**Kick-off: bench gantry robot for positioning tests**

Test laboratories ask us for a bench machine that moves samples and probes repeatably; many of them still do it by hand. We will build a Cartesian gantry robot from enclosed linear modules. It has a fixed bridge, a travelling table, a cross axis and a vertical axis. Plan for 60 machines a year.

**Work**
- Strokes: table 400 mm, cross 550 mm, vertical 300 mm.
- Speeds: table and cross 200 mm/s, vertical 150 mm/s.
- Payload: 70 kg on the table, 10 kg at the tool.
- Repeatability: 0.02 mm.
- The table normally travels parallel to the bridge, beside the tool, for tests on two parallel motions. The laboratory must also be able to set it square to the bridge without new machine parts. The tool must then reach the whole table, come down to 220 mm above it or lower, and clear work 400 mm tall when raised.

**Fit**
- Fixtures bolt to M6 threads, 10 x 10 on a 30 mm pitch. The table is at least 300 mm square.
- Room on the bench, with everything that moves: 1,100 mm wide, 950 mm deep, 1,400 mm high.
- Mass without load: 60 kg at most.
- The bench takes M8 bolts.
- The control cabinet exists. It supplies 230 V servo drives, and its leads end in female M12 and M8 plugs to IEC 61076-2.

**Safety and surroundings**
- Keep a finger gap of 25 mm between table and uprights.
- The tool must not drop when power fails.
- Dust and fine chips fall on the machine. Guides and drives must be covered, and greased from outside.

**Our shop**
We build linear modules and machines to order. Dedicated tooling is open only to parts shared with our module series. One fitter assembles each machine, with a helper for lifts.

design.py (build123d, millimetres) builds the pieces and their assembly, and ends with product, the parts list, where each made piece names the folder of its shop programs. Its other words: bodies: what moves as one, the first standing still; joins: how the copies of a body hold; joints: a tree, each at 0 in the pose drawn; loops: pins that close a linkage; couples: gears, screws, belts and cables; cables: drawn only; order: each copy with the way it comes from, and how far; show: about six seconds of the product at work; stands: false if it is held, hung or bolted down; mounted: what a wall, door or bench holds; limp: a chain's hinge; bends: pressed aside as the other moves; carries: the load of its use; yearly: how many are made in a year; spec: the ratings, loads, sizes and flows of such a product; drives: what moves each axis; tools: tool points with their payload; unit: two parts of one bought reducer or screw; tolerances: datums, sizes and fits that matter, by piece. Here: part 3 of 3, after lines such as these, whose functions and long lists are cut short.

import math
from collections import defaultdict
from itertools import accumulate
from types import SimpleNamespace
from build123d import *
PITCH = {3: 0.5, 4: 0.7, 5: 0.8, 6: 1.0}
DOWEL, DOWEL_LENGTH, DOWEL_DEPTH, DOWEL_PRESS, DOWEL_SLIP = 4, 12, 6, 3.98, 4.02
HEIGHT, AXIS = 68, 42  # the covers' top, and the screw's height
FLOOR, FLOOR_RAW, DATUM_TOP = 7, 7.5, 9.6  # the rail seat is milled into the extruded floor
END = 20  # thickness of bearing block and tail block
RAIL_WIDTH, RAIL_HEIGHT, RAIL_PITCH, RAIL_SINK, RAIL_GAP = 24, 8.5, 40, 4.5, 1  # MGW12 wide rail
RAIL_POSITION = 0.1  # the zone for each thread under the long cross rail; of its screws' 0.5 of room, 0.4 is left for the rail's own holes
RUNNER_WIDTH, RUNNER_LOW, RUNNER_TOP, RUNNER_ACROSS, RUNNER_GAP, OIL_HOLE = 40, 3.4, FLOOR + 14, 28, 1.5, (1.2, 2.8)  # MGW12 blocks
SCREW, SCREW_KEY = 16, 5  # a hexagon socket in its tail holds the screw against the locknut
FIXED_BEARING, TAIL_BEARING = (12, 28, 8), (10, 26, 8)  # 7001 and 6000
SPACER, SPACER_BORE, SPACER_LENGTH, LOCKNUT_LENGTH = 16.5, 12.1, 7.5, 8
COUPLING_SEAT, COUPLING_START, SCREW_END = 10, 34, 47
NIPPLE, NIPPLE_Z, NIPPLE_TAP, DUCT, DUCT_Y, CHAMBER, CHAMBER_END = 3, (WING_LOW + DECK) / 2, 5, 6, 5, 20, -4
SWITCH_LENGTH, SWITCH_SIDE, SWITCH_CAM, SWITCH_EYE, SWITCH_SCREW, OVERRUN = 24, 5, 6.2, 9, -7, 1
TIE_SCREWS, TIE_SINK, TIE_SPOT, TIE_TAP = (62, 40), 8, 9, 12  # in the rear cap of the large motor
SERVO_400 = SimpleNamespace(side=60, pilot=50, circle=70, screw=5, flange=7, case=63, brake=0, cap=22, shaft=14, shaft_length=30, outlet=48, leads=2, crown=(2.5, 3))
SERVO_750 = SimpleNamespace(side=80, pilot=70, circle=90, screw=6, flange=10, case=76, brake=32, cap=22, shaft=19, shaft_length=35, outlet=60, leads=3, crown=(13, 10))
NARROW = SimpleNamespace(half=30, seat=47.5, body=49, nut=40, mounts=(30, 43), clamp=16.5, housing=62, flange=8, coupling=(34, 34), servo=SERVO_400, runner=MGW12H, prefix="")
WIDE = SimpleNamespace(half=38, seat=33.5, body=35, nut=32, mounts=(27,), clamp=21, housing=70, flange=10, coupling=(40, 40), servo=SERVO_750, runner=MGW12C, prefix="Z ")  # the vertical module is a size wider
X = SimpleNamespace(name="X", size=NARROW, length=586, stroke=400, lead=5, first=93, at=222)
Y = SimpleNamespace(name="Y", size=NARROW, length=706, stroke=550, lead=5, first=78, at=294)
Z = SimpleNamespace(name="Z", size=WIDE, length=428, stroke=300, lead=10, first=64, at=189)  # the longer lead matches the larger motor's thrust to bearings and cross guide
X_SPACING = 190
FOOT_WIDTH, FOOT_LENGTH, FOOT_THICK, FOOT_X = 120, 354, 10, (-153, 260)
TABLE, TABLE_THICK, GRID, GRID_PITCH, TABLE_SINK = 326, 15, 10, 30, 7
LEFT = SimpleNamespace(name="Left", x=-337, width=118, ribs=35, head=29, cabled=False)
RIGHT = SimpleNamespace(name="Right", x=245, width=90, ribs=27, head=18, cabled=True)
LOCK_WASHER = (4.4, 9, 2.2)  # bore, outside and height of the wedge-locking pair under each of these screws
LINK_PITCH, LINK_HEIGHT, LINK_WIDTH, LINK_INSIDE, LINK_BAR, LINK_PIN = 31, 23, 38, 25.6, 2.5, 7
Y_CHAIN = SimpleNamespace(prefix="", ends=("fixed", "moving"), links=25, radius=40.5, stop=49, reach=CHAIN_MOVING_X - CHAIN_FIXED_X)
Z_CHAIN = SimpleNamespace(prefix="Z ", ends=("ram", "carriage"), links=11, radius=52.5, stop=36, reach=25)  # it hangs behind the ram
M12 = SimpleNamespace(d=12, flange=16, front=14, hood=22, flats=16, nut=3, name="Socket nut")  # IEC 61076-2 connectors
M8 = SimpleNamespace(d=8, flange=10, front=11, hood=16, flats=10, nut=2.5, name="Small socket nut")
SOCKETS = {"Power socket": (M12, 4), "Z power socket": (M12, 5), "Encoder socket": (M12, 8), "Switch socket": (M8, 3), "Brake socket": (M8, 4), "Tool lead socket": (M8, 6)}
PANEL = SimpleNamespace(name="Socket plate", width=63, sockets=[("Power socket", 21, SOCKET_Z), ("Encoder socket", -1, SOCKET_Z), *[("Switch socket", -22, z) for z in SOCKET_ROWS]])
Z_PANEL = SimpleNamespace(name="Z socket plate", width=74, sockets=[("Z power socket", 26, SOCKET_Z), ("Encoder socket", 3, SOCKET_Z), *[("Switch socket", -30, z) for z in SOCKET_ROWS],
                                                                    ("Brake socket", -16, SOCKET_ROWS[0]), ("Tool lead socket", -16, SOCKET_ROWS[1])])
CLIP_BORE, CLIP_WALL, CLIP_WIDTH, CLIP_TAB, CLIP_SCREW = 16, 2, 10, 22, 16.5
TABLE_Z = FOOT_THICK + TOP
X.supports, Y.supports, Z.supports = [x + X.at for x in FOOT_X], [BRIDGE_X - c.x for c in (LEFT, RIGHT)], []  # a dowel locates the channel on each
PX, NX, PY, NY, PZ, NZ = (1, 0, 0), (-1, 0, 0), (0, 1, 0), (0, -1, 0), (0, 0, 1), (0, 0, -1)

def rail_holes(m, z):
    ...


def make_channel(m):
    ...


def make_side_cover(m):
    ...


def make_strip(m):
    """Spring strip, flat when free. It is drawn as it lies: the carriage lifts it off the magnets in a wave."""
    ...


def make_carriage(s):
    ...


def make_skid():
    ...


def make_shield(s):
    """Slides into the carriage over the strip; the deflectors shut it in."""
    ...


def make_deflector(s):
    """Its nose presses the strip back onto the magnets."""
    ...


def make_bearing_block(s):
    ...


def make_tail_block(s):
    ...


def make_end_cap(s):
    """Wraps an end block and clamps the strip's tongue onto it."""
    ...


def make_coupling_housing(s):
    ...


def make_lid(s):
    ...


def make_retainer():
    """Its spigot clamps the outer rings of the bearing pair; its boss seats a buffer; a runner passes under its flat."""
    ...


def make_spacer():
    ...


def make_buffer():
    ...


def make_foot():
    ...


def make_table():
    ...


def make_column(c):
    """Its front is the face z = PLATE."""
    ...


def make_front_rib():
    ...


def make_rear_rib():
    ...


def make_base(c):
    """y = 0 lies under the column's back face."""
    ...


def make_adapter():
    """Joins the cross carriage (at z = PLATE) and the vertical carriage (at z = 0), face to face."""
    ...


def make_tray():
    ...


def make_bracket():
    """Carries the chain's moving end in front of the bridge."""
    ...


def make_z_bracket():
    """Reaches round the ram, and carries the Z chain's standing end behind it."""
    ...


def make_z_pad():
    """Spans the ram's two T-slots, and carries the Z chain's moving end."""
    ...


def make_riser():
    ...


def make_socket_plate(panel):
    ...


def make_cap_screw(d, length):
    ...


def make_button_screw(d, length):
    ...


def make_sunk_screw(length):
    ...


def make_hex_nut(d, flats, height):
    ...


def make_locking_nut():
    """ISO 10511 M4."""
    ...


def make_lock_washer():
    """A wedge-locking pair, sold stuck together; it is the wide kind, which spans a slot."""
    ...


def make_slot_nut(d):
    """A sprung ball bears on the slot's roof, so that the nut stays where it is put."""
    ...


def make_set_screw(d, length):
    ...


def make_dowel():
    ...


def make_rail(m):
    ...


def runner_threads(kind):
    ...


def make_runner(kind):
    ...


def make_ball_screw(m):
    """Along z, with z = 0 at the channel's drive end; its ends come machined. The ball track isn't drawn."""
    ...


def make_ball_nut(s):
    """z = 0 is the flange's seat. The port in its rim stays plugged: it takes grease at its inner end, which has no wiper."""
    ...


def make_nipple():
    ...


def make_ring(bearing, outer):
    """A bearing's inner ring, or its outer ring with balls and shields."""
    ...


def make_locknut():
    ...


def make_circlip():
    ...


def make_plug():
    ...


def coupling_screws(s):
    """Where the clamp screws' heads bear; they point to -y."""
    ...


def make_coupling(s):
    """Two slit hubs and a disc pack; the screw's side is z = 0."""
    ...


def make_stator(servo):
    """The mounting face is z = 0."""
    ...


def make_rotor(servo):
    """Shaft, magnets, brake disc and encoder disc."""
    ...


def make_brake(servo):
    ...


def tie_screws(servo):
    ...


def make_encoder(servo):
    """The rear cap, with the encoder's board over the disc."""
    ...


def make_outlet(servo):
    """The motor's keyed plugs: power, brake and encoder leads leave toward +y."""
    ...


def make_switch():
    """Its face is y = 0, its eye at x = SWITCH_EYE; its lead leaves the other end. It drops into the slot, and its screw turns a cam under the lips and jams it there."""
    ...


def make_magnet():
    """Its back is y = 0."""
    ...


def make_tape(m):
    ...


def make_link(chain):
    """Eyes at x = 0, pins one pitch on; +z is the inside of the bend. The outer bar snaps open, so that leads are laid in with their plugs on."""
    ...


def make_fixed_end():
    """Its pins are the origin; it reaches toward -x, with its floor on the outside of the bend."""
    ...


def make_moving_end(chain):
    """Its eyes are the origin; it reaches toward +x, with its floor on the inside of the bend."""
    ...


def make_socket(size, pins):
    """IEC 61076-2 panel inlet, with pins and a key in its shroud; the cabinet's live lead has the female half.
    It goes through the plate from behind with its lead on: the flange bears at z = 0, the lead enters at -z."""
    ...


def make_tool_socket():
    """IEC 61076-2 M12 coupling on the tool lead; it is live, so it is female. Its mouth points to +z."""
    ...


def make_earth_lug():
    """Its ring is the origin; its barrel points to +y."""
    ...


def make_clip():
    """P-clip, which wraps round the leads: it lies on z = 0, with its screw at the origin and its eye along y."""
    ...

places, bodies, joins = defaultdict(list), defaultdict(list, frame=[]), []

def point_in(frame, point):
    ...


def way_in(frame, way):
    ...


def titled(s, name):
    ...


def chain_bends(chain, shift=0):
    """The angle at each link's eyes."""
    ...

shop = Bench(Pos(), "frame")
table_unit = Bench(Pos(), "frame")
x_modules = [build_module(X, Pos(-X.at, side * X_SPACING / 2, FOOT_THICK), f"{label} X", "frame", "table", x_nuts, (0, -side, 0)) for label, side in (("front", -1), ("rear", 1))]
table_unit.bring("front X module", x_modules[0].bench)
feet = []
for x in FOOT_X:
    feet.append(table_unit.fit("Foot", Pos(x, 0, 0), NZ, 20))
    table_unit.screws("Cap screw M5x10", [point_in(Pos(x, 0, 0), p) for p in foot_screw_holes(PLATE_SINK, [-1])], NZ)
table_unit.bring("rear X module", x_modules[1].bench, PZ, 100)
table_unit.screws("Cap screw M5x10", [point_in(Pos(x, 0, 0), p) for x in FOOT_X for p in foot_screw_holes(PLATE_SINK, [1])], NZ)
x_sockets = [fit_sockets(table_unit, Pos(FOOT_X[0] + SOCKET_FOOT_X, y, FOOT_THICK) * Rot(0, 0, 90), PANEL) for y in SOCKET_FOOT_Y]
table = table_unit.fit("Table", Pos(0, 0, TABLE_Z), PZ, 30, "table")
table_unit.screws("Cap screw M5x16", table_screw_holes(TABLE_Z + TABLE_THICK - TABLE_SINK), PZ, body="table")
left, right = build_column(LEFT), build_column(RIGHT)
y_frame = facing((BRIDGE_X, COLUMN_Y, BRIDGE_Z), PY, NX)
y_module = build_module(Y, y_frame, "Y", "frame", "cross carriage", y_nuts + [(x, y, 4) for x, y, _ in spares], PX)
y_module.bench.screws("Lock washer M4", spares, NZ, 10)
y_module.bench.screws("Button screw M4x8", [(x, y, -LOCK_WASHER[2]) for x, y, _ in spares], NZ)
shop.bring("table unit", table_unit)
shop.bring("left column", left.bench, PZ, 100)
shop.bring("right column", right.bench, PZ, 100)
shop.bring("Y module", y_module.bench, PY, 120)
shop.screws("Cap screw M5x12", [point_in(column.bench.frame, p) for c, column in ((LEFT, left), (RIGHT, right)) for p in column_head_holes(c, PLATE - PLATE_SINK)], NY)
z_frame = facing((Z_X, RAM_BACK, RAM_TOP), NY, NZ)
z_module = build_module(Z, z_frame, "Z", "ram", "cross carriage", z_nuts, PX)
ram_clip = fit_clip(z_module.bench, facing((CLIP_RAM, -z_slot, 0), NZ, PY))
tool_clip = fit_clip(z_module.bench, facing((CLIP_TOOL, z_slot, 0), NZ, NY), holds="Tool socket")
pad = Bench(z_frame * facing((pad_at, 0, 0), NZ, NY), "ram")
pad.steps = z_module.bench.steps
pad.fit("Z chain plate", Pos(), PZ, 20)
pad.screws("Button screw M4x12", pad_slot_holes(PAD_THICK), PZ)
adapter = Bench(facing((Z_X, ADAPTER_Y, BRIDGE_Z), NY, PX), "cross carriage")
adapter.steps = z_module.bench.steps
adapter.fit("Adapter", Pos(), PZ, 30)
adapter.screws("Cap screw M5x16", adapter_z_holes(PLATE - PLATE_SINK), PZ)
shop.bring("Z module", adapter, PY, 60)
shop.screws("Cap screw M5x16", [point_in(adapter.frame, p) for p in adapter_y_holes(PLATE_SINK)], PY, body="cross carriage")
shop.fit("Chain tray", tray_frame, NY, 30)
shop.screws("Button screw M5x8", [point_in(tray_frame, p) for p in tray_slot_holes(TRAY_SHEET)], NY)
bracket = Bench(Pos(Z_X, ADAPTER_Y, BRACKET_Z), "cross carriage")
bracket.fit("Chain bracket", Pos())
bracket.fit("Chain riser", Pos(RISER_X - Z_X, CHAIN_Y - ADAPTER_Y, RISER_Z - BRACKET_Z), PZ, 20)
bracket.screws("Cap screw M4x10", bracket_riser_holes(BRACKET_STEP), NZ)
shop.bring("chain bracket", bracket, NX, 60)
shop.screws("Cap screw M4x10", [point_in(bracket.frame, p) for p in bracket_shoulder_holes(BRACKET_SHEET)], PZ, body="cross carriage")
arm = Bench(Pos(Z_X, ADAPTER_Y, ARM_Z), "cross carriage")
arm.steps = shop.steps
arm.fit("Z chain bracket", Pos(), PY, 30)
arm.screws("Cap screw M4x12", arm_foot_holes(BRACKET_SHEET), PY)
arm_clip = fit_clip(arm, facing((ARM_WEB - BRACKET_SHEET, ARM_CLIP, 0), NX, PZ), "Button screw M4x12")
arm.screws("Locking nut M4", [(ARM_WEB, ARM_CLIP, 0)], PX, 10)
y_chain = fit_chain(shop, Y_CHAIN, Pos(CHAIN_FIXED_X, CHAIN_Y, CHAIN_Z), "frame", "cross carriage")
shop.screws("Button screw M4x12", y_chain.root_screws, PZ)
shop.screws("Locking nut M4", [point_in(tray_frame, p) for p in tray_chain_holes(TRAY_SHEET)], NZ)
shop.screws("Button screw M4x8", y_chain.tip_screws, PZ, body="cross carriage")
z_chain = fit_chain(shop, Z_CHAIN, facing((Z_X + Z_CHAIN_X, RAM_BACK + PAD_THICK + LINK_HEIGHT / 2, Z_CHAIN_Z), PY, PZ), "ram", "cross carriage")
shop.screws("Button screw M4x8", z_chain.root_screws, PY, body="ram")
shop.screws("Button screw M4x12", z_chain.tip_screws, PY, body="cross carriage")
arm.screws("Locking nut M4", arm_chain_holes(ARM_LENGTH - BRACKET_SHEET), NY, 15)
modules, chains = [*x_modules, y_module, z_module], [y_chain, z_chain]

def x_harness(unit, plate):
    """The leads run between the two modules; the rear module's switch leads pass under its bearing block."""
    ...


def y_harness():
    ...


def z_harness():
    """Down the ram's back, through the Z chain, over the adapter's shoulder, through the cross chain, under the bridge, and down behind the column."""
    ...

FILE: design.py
# Supplies, all from the controller's cabinet. Its leads end in touch-proof female plugs, which go onto the pins of the eighteen inlets:
#   230 V three-phase from four servo drives, each behind its own 10 A breaker: X front, X rear and Y take 2.8 A (8.4 A peak), Z 4.8 A, to which its drive is limited.
#     Power leads of 4 x 0.75 mm2 (U, V, W, earth; 12 A lasting, the peak for 3 s) run from the 16 A inlets to the motors' plugs. Z's inlet is coded otherwise, so its lead fits no small motor.
#     The earth core bonds each motor and, by its screws, its module. A wire of 1.5 mm2 runs from each power inlet's earth contact to a toothed lug with a screw of its own, which bonds plate and frame.
#   24 V, 0.4 A for the Z brake, from the Z drive's brake output, by an inlet and a lead of 2 x 0.34 mm2 of its own; the brake closes without current.
#   5 V, 0.2 A for each encoder, from its drive, on a shielded lead of 3 pairs from the encoder inlet.
#   24 V, 15 mA for each of the eight normally closed limit switches, on its own 3-core lead and inlet, to the drives' limit inputs.
#   24 V, 1.5 A and four signals for a tool, on a lead of 6 x 0.25 mm2 to the socket on the ram.
#   The stop button and its safety relay sit on the cabinet: they take torque off all four drives and drop the brake. There is no fan.
# Leads in the chains are chain cable, rated for a bend of 6 diameters, and tied to the combs. Each lead comes with both its ends on: it is laid into opened chains and clips, and passes no closed hole.
cables = [*x_harness(x_modules[0], x_sockets[0]), *x_harness(x_modules[1], x_sockets[1]), *y_harness(), *z_harness()]

if __name__ == "__main__":
    def copies(piece, shape):
        return [place * shape for place in places[piece]]

    assembly = Compound(children=[
        *copies("Foot", make_foot()),  # Foot
        *copies("Table", make_table()),  # Table
        *copies("Left base", make_base(LEFT)),  # Left base
        *copies("Right base", make_base(RIGHT)),  # Right base
        *copies("Left column", make_column(LEFT)),  # Left column
        *copies("Right column", make_column(RIGHT)),  # Right column
        *copies("Front rib", make_front_rib()),  # Front rib
        *copies("Rear rib", make_rear_rib()),  # Rear rib
        *copies("Adapter", make_adapter()),  # Adapter
        *copies("Chain tray", make_tray()),  # Chain tray
        *copies("Chain bracket", make_bracket()),  # Chain bracket
        *copies("Chain riser", make_riser()),  # Chain riser
        *copies("Z chain bracket", make_z_bracket()),  # Z chain bracket
        *copies("Z chain plate", make_z_pad()),  # Z chain plate
        *copies("Socket plate", make_socket_plate(PANEL)),  # Socket plate
        *copies("Z socket plate", make_socket_plate(Z_PANEL)),  # Z socket plate
        *copies("X channel", make_channel(X)),  # X channel
        *copies("Y channel", make_channel(Y)),  # Y channel
        *copies("Z channel", make_channel(Z)),  # Z channel
        *copies("X side cover", make_side_cover(X)),  # X side cover
        *copies("Y side cover", make_side_cover(Y)),  # Y side cover
        *copies("Z side cover", make_side_cover(Z)),  # Z side cover
        *copies("X strip", make_strip(X)),  # X strip
        *copies("Y strip", make_strip(Y)),  # Y strip
        *copies("Z strip", make_strip(Z)),  # Z strip
        *copies("Carriage", make_carriage(NARROW)),  # Carriage
        *copies("Z carriage", make_carriage(WIDE)),  # Z carriage
        *copies("Strip shield", make_shield(NARROW)),  # Strip shield
        *copies("Z strip shield", make_shield(WIDE)),  # Z strip shield
        *copies("Deflector", make_deflector(NARROW)),  # Deflector
        *copies("Z deflector", make_deflector(WIDE)),  # Z deflector
        *copies("Bearing block", make_bearing_block(NARROW)),  # Bearing block
        *copies("Z bearing block", make_bearing_block(WIDE)),  # Z bearing block
        *copies("Tail block", make_tail_block(NARROW)),  # Tail block
        *copies("Z tail block", make_tail_block(WIDE)),  # Z tail block
        *copies("End cap", make_end_cap(NARROW)),  # End cap
        *copies("Z end cap", make_end_cap(WIDE)),  # Z end cap
        *copies("Coupling housing", make_coupling_housing(NARROW)),  # Coupling housing
        *copies("Z coupling housing", make_coupling_housing(WIDE)),  # Z coupling housing
        *copies("Coupling lid", make_lid(NARROW)),  # Coupling lid
        *copies("Z coupling lid", make_lid(WIDE)),  # Z coupling lid
        *copies("Strip skid", make_skid()),  # Strip skid
        *copies("Retainer", make_retainer()),  # Retainer
        *copies("Spacer", make_spacer()),  # Spacer
        *copies("Buffer", make_buffer()),  # Buffer
        *copies("X rail", make_rail(X)),  # X rail
        *copies("Y rail", make_rail(Y)),  # Y rail
        *copies("Z rail", make_rail(Z)),  # Z rail
        *copies("X ball screw", make_ball_screw(X)),  # X ball screw
        *copies("Y ball screw", make_ball_screw(Y)),  # Y ball screw
        *copies("Z ball screw", make_ball_screw(Z)),  # Z ball screw
        *copies("X ball nut", make_ball_nut(X.size)),  # X ball nut
        *copies("Y ball nut", make_ball_nut(Y.size)),  # Y ball nut
        *copies("Z ball nut", make_ball_nut(Z.size)),  # Z ball nut
        *copies("X magnetic tape", make_tape(X)),  # X magnetic tape
        *copies("Y magnetic tape", make_tape(Y)),  # Y magnetic tape
        *copies("Z magnetic tape", make_tape(Z)),  # Z magnetic tape
        *copies("Runner", make_runner(NARROW.runner)),  # Runner
        *copies("Z runner", make_runner(WIDE.runner)),  # Z runner
        *copies("Coupling", make_coupling(NARROW)),  # Coupling
        *copies("Z coupling", make_coupling(WIDE)),  # Z coupling
        *copies("Motor stator", make_stator(SERVO_400)),  # Motor stator
        *copies("Z motor stator", make_stator(SERVO_750)),  # Z motor stator
        *copies("Motor rotor", make_rotor(SERVO_400)),  # Motor rotor
        *copies("Z motor rotor", make_rotor(SERVO_750)),  # Z motor rotor
        *copies("Motor encoder", make_encoder(SERVO_400)),  # Motor encoder
        *copies("Z motor encoder", make_encoder(SERVO_750)),  # Z motor encoder
        *copies("Z motor brake", make_brake(SERVO_750)),  # Z motor brake

        *copies("Motor outlet", make_outlet(SERVO_400)),  # Motor outlet
        *copies("Z motor outlet", make_outlet(SERVO_750)),  # Z motor outlet
        *copies("Fixed bearing outer", make_ring(FIXED_BEARING, True)),  # Fixed bearing outer
        *copies("Fixed bearing inner", make_ring(FIXED_BEARING, False)),  # Fixed bearing inner
        *copies("Tail bearing outer", make_ring(TAIL_BEARING, True)),  # Tail bearing outer
        *copies("Tail bearing inner", make_ring(TAIL_BEARING, False)),  # Tail bearing inner
        *copies("Locknut", make_locknut()),  # Locknut
        *copies("Circlip", make_circlip()),  # Circlip
        *copies("Tail plug", make_plug()),  # Tail plug
        *copies("Grease nipple", make_nipple()),  # Grease nipple
        *copies("Limit switch", make_switch()),  # Limit switch
        *copies("Switch magnet", make_magnet()),  # Switch magnet
        *copies("Switch screw", make_set_screw(3, SWITCH_SIDE)),  # Switch screw
        *copies("Chain link", make_link(Y_CHAIN)),  # Chain link
        *copies("Chain fixed end", make_fixed_end()),  # Chain fixed end
        *copies("Chain moving end", make_moving_end(Y_CHAIN)),  # Chain moving end
        *copies("Z chain link", make_link(Z_CHAIN)),  # Z chain link
        *copies("Z chain ram end", make_fixed_end()),  # Z chain ram end
        *copies("Z chain carriage end", make_moving_end(Z_CHAIN)),  # Z chain carriage end
        *copies("Power socket", make_socket(*SOCKETS["Power socket"])),  # Power socket
        *copies("Z power socket", make_socket(*SOCKETS["Z power socket"])),  # Z power socket
        *copies("Encoder socket", make_socket(*SOCKETS["Encoder socket"])),  # Encoder socket
        *copies("Switch socket", make_socket(*SOCKETS["Switch socket"])),  # Switch socket
        *copies("Brake socket", make_socket(*SOCKETS["Brake socket"])),  # Brake socket
        *copies("Tool lead socket", make_socket(*SOCKETS["Tool lead socket"])),  # Tool lead socket
        *copies("Tool socket", make_tool_socket()),  # Tool socket
        *copies("Socket nut", make_hex_nut(M12.d, M12.flats, M12.nut)),  # Socket nut
        *copies("Small socket nut", make_hex_nut(M8.d, M8.flats, M8.nut)),  # Small socket nut
        *copies("Earth lug", make_earth_lug()),  # Earth lug
        *copies("Cable clip", make_clip()),  # Cable clip
        *copies("Slot nut M4", make_slot_nut(4)),  # Slot nut M4
        *copies("Slot nut M5", make_slot_nut(5)),  # Slot nut M5
        *copies("Locking nut M4", make_locking_nut()),  # Locking nut M4
        *copies("Lock washer M4", make_lock_washer()),  # Lock washer M4
        *copies("Dowel", make_dowel()),  # Dowel
        *copies("Lid screw", make_sunk_screw(8)),  # Lid screw
        *copies("Cap screw M4x10", make_cap_screw(4, 10)),  # Cap screw M4x10
        *copies("Cap screw M4x12", make_cap_screw(4, 12)),  # Cap screw M4x12
        *copies("Cap screw M4x25", make_cap_screw(4, 25)),  # Cap screw M4x25
        *copies("Cap screw M5x10", make_cap_screw(5, 10)),  # Cap screw M5x10
        *copies("Cap screw M5x12", make_cap_screw(5, 12)),  # Cap screw M5x12
        *copies("Cap screw M5x16", make_cap_screw(5, 16)),  # Cap screw M5x16
        *copies("Cap screw M5x35", make_cap_screw(5, 35)),  # Cap screw M5x35
        *copies("Cap screw M6x16", make_cap_screw(6, 16)),  # Cap screw M6x16
        *copies("Cap screw M6x20", make_cap_screw(6, 20)),  # Cap screw M6x20
        *copies("Button screw M3x6", make_button_screw(3, 6)),  # Button screw M3x6
        *copies("Button screw M4x8", make_button_screw(4, 8)),  # Button screw M4x8
        *copies("Button screw M4x12", make_button_screw(4, 12)),  # Button screw M4x12
        *copies("Button screw M5x8", make_button_screw(5, 8)),  # Button screw M5x8
        *copies("Button screw M5x25", make_button_screw(5, 25)),  # Button screw M5x25
        *copies("Sunk screw M3x8", make_sunk_screw(8)),  # Sunk screw M3x8
        *copies("Sunk screw M3x10", make_sunk_screw(10)),  # Sunk screw M3x10
    ])


# ================================================================ the product
def made(piece, material, finish, **more):
    return {piece: {"folder": piece.lower().replace(" ", "_"), "material": material, "finish": finish, **more}}


def bought(piece, name, finish, grams, **more):
    return {piece: {"bought": name, "finish": finish, "grams": grams, **more}}


def thread(d, pitch, start, way, length, male=False):
    return {"male": male, "d": d, "pitch": pitch, "from": list(start), "to": [a + length * b for a, b in zip(start, way)]}


def guide(s):
    return f"wide profile rail guide MGW12 with two {s.runner.name} blocks"


BLACK, CLEAR = "#161618 anodised aluminium", "#dedee2 anodised aluminium"
PLATE_ALLOY, PROFILE_ALLOY, SHEET_ALLOY = "aluminium 6061-T6", "aluminium 6063-T6", "aluminium 5052-H32"
MOTORS = {"": "AC servo motor 230 V 400 W 1.27 N m 3000 rpm, 60 flange, 17-bit encoder", "Z ": "AC servo motor 230 V 750 W 2.39 N m 3000 rpm, 80 flange, 17-bit encoder, 24 V brake"}

pieces = made("Table", PLATE_ALLOY, BLACK, inside="aluminium")  # its holes are masked, and stay bright
for name in ("Foot", "Left base", "Right base", "Left column", "Right column", "Front rib", "Rear rib", "Adapter", "Chain riser", "Z chain plate"):
    pieces |= made(name, PLATE_ALLOY, BLACK)
pieces |= made("Chain tray", SHEET_ALLOY, CLEAR) | made(PANEL.name, SHEET_ALLOY, BLACK) | made(Z_PANEL.name, SHEET_ALLOY, BLACK)
pieces |= made("Chain bracket", "structural steel S355", "zinc steel") | made("Z chain bracket", "structural steel S355", "zinc steel")
pieces |= made("Strip skid", "acetal (POM)", "white plastic") | made("Retainer", PLATE_ALLOY, "aluminium")
pieces |= made("Spacer", "steel C45", "blackened steel") | made("Buffer", "TPU", "#c9a227 plastic")
for m in (X, Y, Z):
    ball_screw = f"ball screw {SCREW} x {m.lead}, ground C5, {m.length + SCREW_END + 15} long, with flanged nut and machined ends"
    pieces |= made(f"{m.name} channel", PROFILE_ALLOY, CLEAR) | made(f"{m.name} side cover", PROFILE_ALLOY, CLEAR)
    pieces |= made(f"{m.name} strip", "stainless spring steel 301", "#96938e stainless steel", flexible=True)
    pieces |= bought(f"{m.name} rail", guide(m.size), "steel", round(1.49 * m.length), material="steel")
    pieces |= bought(f"{m.name} ball screw", ball_screw, "steel", round(1.4 * m.length + 45), material="steel", threads=[thread(12, 1, (0, 0, 0.5 - COUPLING_START), PZ, 11, True)])
    pieces |= bought(f"{m.name} ball nut", ball_screw, "steel", round(3.2 * m.size.nut + 88), material="steel")
    pieces |= bought(f"{m.name} magnetic tape", f"magnetic tape 4 x 1.5, self-adhesive, {m.length - 2} long", "dark grey plastic", round(0.022 * m.length))
for s, (stator, rotor, encoder, coupling), torque in ((NARROW, (780, 220, 80, 70), 4), (WIDE, (1550, 560, 110, 110), 8)):
    motor = MOTORS[s.prefix]
    for name in ("bearing block", "tail block", "coupling housing", "coupling lid"):
        pieces |= made(titled(s, name), PLATE_ALLOY, BLACK)
    pieces |= made(titled(s, "carriage"), PROFILE_ALLOY, CLEAR) | made(titled(s, "strip shield"), SHEET_ALLOY, CLEAR)
    pieces |= made(titled(s, "end cap"), SHEET_ALLOY, BLACK) | made(titled(s, "deflector"), "acetal (POM)", "black plastic")
    pieces |= bought(titled(s, "runner"), guide(s), "steel", s.runner.grams, material="steel", threads=[thread(3, PITCH[3], p, NZ, 4.2) for p in runner_threads(s.runner)])
    pieces |= bought(titled(s, "coupling"), f"clamping disc coupling {s.coupling[0]} x {s.coupling[1]}, {torque} N m, bores {COUPLING_SEAT} and {s.servo.shaft}", "aluminium", coupling,
                     material="aluminium", threads=[thread(4, PITCH[4], (x, -0.6, z), NY, 11) for x, _, z in coupling_screws(s)])
    pieces |= bought(titled(s, "motor stator"), motor, "#1c1c1e paint", stator) | bought(titled(s, "motor rotor"), motor, "steel", rotor)
    pieces |= bought(titled(s, "motor encoder"), motor, "#232326 plastic", encoder) | bought(titled(s, "motor outlet"), motor, "black plastic", 15)
pieces |= bought("Z motor brake", MOTORS["Z "], "#1c1c1e paint", 620)
pieces["Z motor encoder"]["threads"] = [thread(4, PITCH[4], p, PZ, TIE_TAP) for p in tie_screws(SERVO_750)]
for ring, grams in (("outer", 15), ("inner", 6)):
    pieces |= bought(f"Fixed bearing {ring}", "angular contact ball bearing 7001 12 x 28 x 8, 30 degrees, matched back to back", "steel", grams, material="steel")
    pieces[f"Tail bearing {ring}"] = {"bought": "BEARING 6000"}
pieces |= bought("Locknut", "bearing locknut M12 x 1, self-locking", "blackened steel", 15, material="steel", threads=[thread(12, 1, (0, 0, 0), PZ, LOCKNUT_LENGTH)])
pieces |= bought("Circlip", "circlip DIN 471 10 x 1", "blackened steel", 0.4, material="spring steel", flexible=True)
pieces |= bought("Tail plug", "rubber blanking plug for a 26 bore", "black rubber", 3, material="rubber NBR")
pieces |= bought("Grease nipple", f"funnel grease nipple M{NIPPLE}, for miniature guides", "brass", 0.5, threads=[thread(NIPPLE, PITCH[NIPPLE], (0, 0, 0), NZ, 3.5, True)])
pieces |= bought("Earth lug", "toothed ring terminal M4, 1.5 mm2", "nickel", 1, material="phosphor bronze")
pieces |= bought("Limit switch", "magnetic proximity sensor for a T-slot, 5 x 5 x 24, 10 to 30 V, PNP, normally closed", "#222224 plastic", 3,
                 threads=[thread(3, PITCH[3], (SWITCH_SCREW, 0, 0), NY, SWITCH_SIDE)])
pieces |= bought("Switch magnet", "neodymium block magnet 20 x 10 x 3, with two countersunk holes M3", "nickel", 4)
for chain, nominal in ((Y_CHAIN, 38), (Z_CHAIN, 50)):
    for name, kind, grams in (("link", "link", 10), (f"{chain.ends[0]} end", "end bracket with pins and tie comb", 9), (f"{chain.ends[1]} end", "end bracket with eyes and tie comb", 9)):
        pieces |= bought(titled(chain, f"chain {name}"), f"{kind} for drag chain 18 x 25 R{nominal}, pitch {LINK_PITCH}, with snap-open bars", "#222224 plastic", grams, material="PA6-GF30")
for name, kind in (("Power socket", "S-coded, 3 pins and earth, 630 V 16 A"), ("Z power socket", "K-coded, 4 pins and earth, 630 V 16 A"), ("Encoder socket", "A-coded, 8 pins, shielded, 30 V 2 A"),
                   ("Switch socket", "3 pins, 50 V 3 A"), ("Brake socket", "4 pins, 30 V 3 A"), ("Tool lead socket", "6 pins, 30 V 1.5 A")):
    size = SOCKETS[name][0]
    pieces |= bought(name, f"M{size.d} male panel inlet, rear-mounted, {kind}", "nickel", 16 if size is M12 else 7, threads=[thread(size.d, 1, (0, 0, 0), PZ, size.front, True)])
for size in (M12, M8):
    pieces |= bought(size.name, f"panel nut M{size.d} x 1, {size.flats} across flats", "nickel", 2 if size is M12 else 1, material="brass", threads=[thread(size.d, 1, (0, 0, 0), PZ, size.nut)])
pieces |= bought("Tool socket", "M12 female cable coupling, A-coded, 8 contacts, 30 V 2 A", "black plastic", 14)
pieces |= bought("Cable clip", f"P-clip {CLIP_BORE}", "black plastic", 2, material="PA6")
pieces |= bought("Lock washer M4", "wedge-locking washer pair M4, wide, {} x {} x {}".format(*LOCK_WASHER), "stainless steel", 0.8, material="stainless steel 316")
for d in (4, 5):
    pieces |= bought(f"Slot nut M{d}", f"T-slot nut M{d} with sprung ball, 8 x 16 x 3.5", "zinc steel", 3, material="steel", threads=[thread(d, PITCH[d], (0, 0, 0), PZ, 3.5)])

# Bright screws are A2-70; those of end blocks and nut take the ball screw's thrust, and are 12.9 and 10.9. All but the earth screws go in with medium thread lock.
pieces |= {"Switch screw": {"bought": f"ISO4026 M3x{SWITCH_SIDE}", "finish": "blackened steel"}, "Locking nut M4": {"bought": "ISO10511 M4"}, "Dowel": {"bought": f"ISO2338 {DOWEL}x{DOWEL_LENGTH}"},
           "Lid screw": {"bought": "ISO10642 M3x8", "finish": "blackened steel"}}
for name in places:
    for kind, standard in (("Cap screw ", "ISO4762 "), ("Button screw ", "ISO7380 "), ("Sunk screw ", "ISO10642 ")):
        if name.startswith(kind):
            pieces[name] = {"bought": name.replace(kind, standard), "finish": "blackened steel" if name in ("Cap screw M4x25", "Button screw M5x25") else "stainless steel"}


def thrust(m, torque):
    return round(math.tau * torque * 0.9 / (m.lead / 1000), -1)


def grease_way(unit):
    """From behind a nipple to the gap between the runners."""
    at, wing = unit.kind.at, unit.kind.size.half - 1
    return {"of": "grease", "in": point_in(unit.frame, (at, wing - 2 * NIPPLE_TAP, NIPPLE_Z)), "out": point_in(unit.frame, (at, DUCT_Y, RUNNER_TOP + DUCT)), "bore": 2}


def hinge_name(chain, k):
    return f"{chain.kind.prefix}chain {k + 1}"


def stroke(start, end, seconds):
    count = math.ceil(max(abs(b - a) for a, b in zip(start[1:], end[1:])) / 5)
    steps = []
    for k in range(1, count + 1):
        x, y, z = (a + (b - a) * k / count for a, b in zip(start, end))
        links = {hinge_name(chain, n): round(bend - chain.rest[n], 4) for chain, shift in zip(chains, (y, -z)) for n, bend in enumerate(chain_bends(chain.kind, shift))}
        steps.append({"move": {"x": x, "y": y, "z": z, **links}, "seconds": seconds / count, "steady": True})
    return steps


X_RANGE, Y_RANGE, Z_RANGE = [X.first - X.at, X.first + X.stroke - X.at], [Y.at - Y.first - Y.stroke, Y.at - Y.first], [Z.first - Z.at, Z.first + Z.stroke - Z.at]

STATIONS = [((0, 0, 0), 0), ((X_RANGE[0], Y_RANGE[0], 0), 1.7), ((X_RANGE[0], Y_RANGE[0], Z_RANGE[0]), 0.9), ((X_RANGE[1], Y_RANGE[1], Z_RANGE[1]), 2.8),
            ((X_RANGE[1], Y_RANGE[1], 60), 0.8), ((0, 0, 0), 1.4)]

product = {
    "name": "Fixed-bridge Cartesian robot with four ball-screw modules",
    "yearly": 60,
    "pieces": pieces,
    "bodies": bodies,
    "joins": joins,
    "joints": [
        {"name": "x", "type": "slide", "on": "frame", "moves": "table", "at": [0, -X_SPACING / 2, FOOT_THICK + FLOOR + RAIL_HEIGHT], "axis": PX, "range": X_RANGE},
        {"name": "y", "type": "slide", "on": "frame", "moves": "cross carriage", "at": point_in(y_frame, (Y.at, 0, FLOOR + RAIL_HEIGHT)), "axis": PX, "range": Y_RANGE},
        {"name": "z", "type": "slide", "on": "cross carriage", "moves": "ram", "at": point_in(z_frame, (Z.at, 0, FLOOR + RAIL_HEIGHT)), "axis": PZ, "range": Z_RANGE},
        *[{"name": unit.rotor, "type": "hinge", "on": unit.case, "moves": unit.rotor, "at": point_in(unit.frame, (-END / 2, 0, AXIS)), "axis": way_in(unit.frame, PX)} for unit in modules],
        *[{"name": hinge_name(chain, k), "type": "hinge", "on": [chain.root, *chain.links][k], "moves": chain.links[k], "at": list(chain.pins[k]), "axis": list(chain.axis),
           "range": [-bend, chain.kind.stop - bend], "limp": True} for chain in chains for k, bend in enumerate(chain.rest)],
    ],
    "loops": [{"between": [chain.links[-1], chain.tip], "at": list(chain.pins[-1]), "axis": list(chain.axis)} for chain in chains],
    "couples": [{"follows": unit.rotor, "drive": joint, "ratio": hand * 360 / unit.kind.lead, "between": [unit.screw, unit.nut], "unit": True} for unit, joint, hand in zip(modules, "xxyz", (-1, -1, 1, -1))],
    "bends": [[unit.strip, lifter] for unit in modules for lifter in unit.lifters],
    "drives": [
        *[{"joint": "x", "by": unit.motor, "rated": thrust(X, 1.27), "peak": thrust(X, 3.8), "speed": 200} for unit in x_modules],
        {"joint": "y", "by": y_module.motor, "rated": thrust(Y, 1.27), "peak": thrust(Y, 3.8), "speed": 200},
        {"joint": "z", "by": z_module.motor, "rated": thrust(Z, 2.39), "peak": thrust(Z, 2.39), "speed": 150, "brake": True},
    ],
    "tools": [{"on": z_module.tail, "at": point_in(z_frame, (Z.length + END, 0, AXIS)), "payload_kg": 10}, {"on": table, "at": [0, 0, TABLE_Z + TABLE_THICK], "payload_kg": 70}],
    "tolerances": {"Y channel": {"general": "ISO 2768-mK", "datums": [[Y.length / 2, 0, FLOOR], [Y.length / 2, -RAIL_WIDTH / 2, (FLOOR + DATUM_TOP) / 2], [0, 0, FLOOR / 2]],  # seat, shoulder, drive end
                                 "features": [{"at": hole, "position": RAIL_POSITION} for hole in rail_holes(Y, FLOOR / 2)]}},
    "cables": cables,
    "order": shop.steps,
    "show": [step for (start, _), (end, seconds) in zip(STATIONS, STATIONS[1:]) for step in stroke(start, end, seconds)],
    "carries": [{"on": [table], "newtons": 690}, {"on": [z_module.tail], "newtons": 100}],
    "stands": False,
    # Only the bench joins table unit and bridge. They stand side by side here, so x runs parallel to y, and the ram hangs behind the table.
    # For work in three directions the table unit is bolted down a quarter turn round, midway between the columns, with its mid-stroke under the tool, which then covers the whole table.
    # Dowels in the reamed holes of feet and bases square the two units on the bench; that setting has no joint
    "mounted": [*feet, left.base, right.base],
    "spec": {"grams": 51000, "volts": 230,
             "flows": [grease_way(unit) for unit in modules]},
}
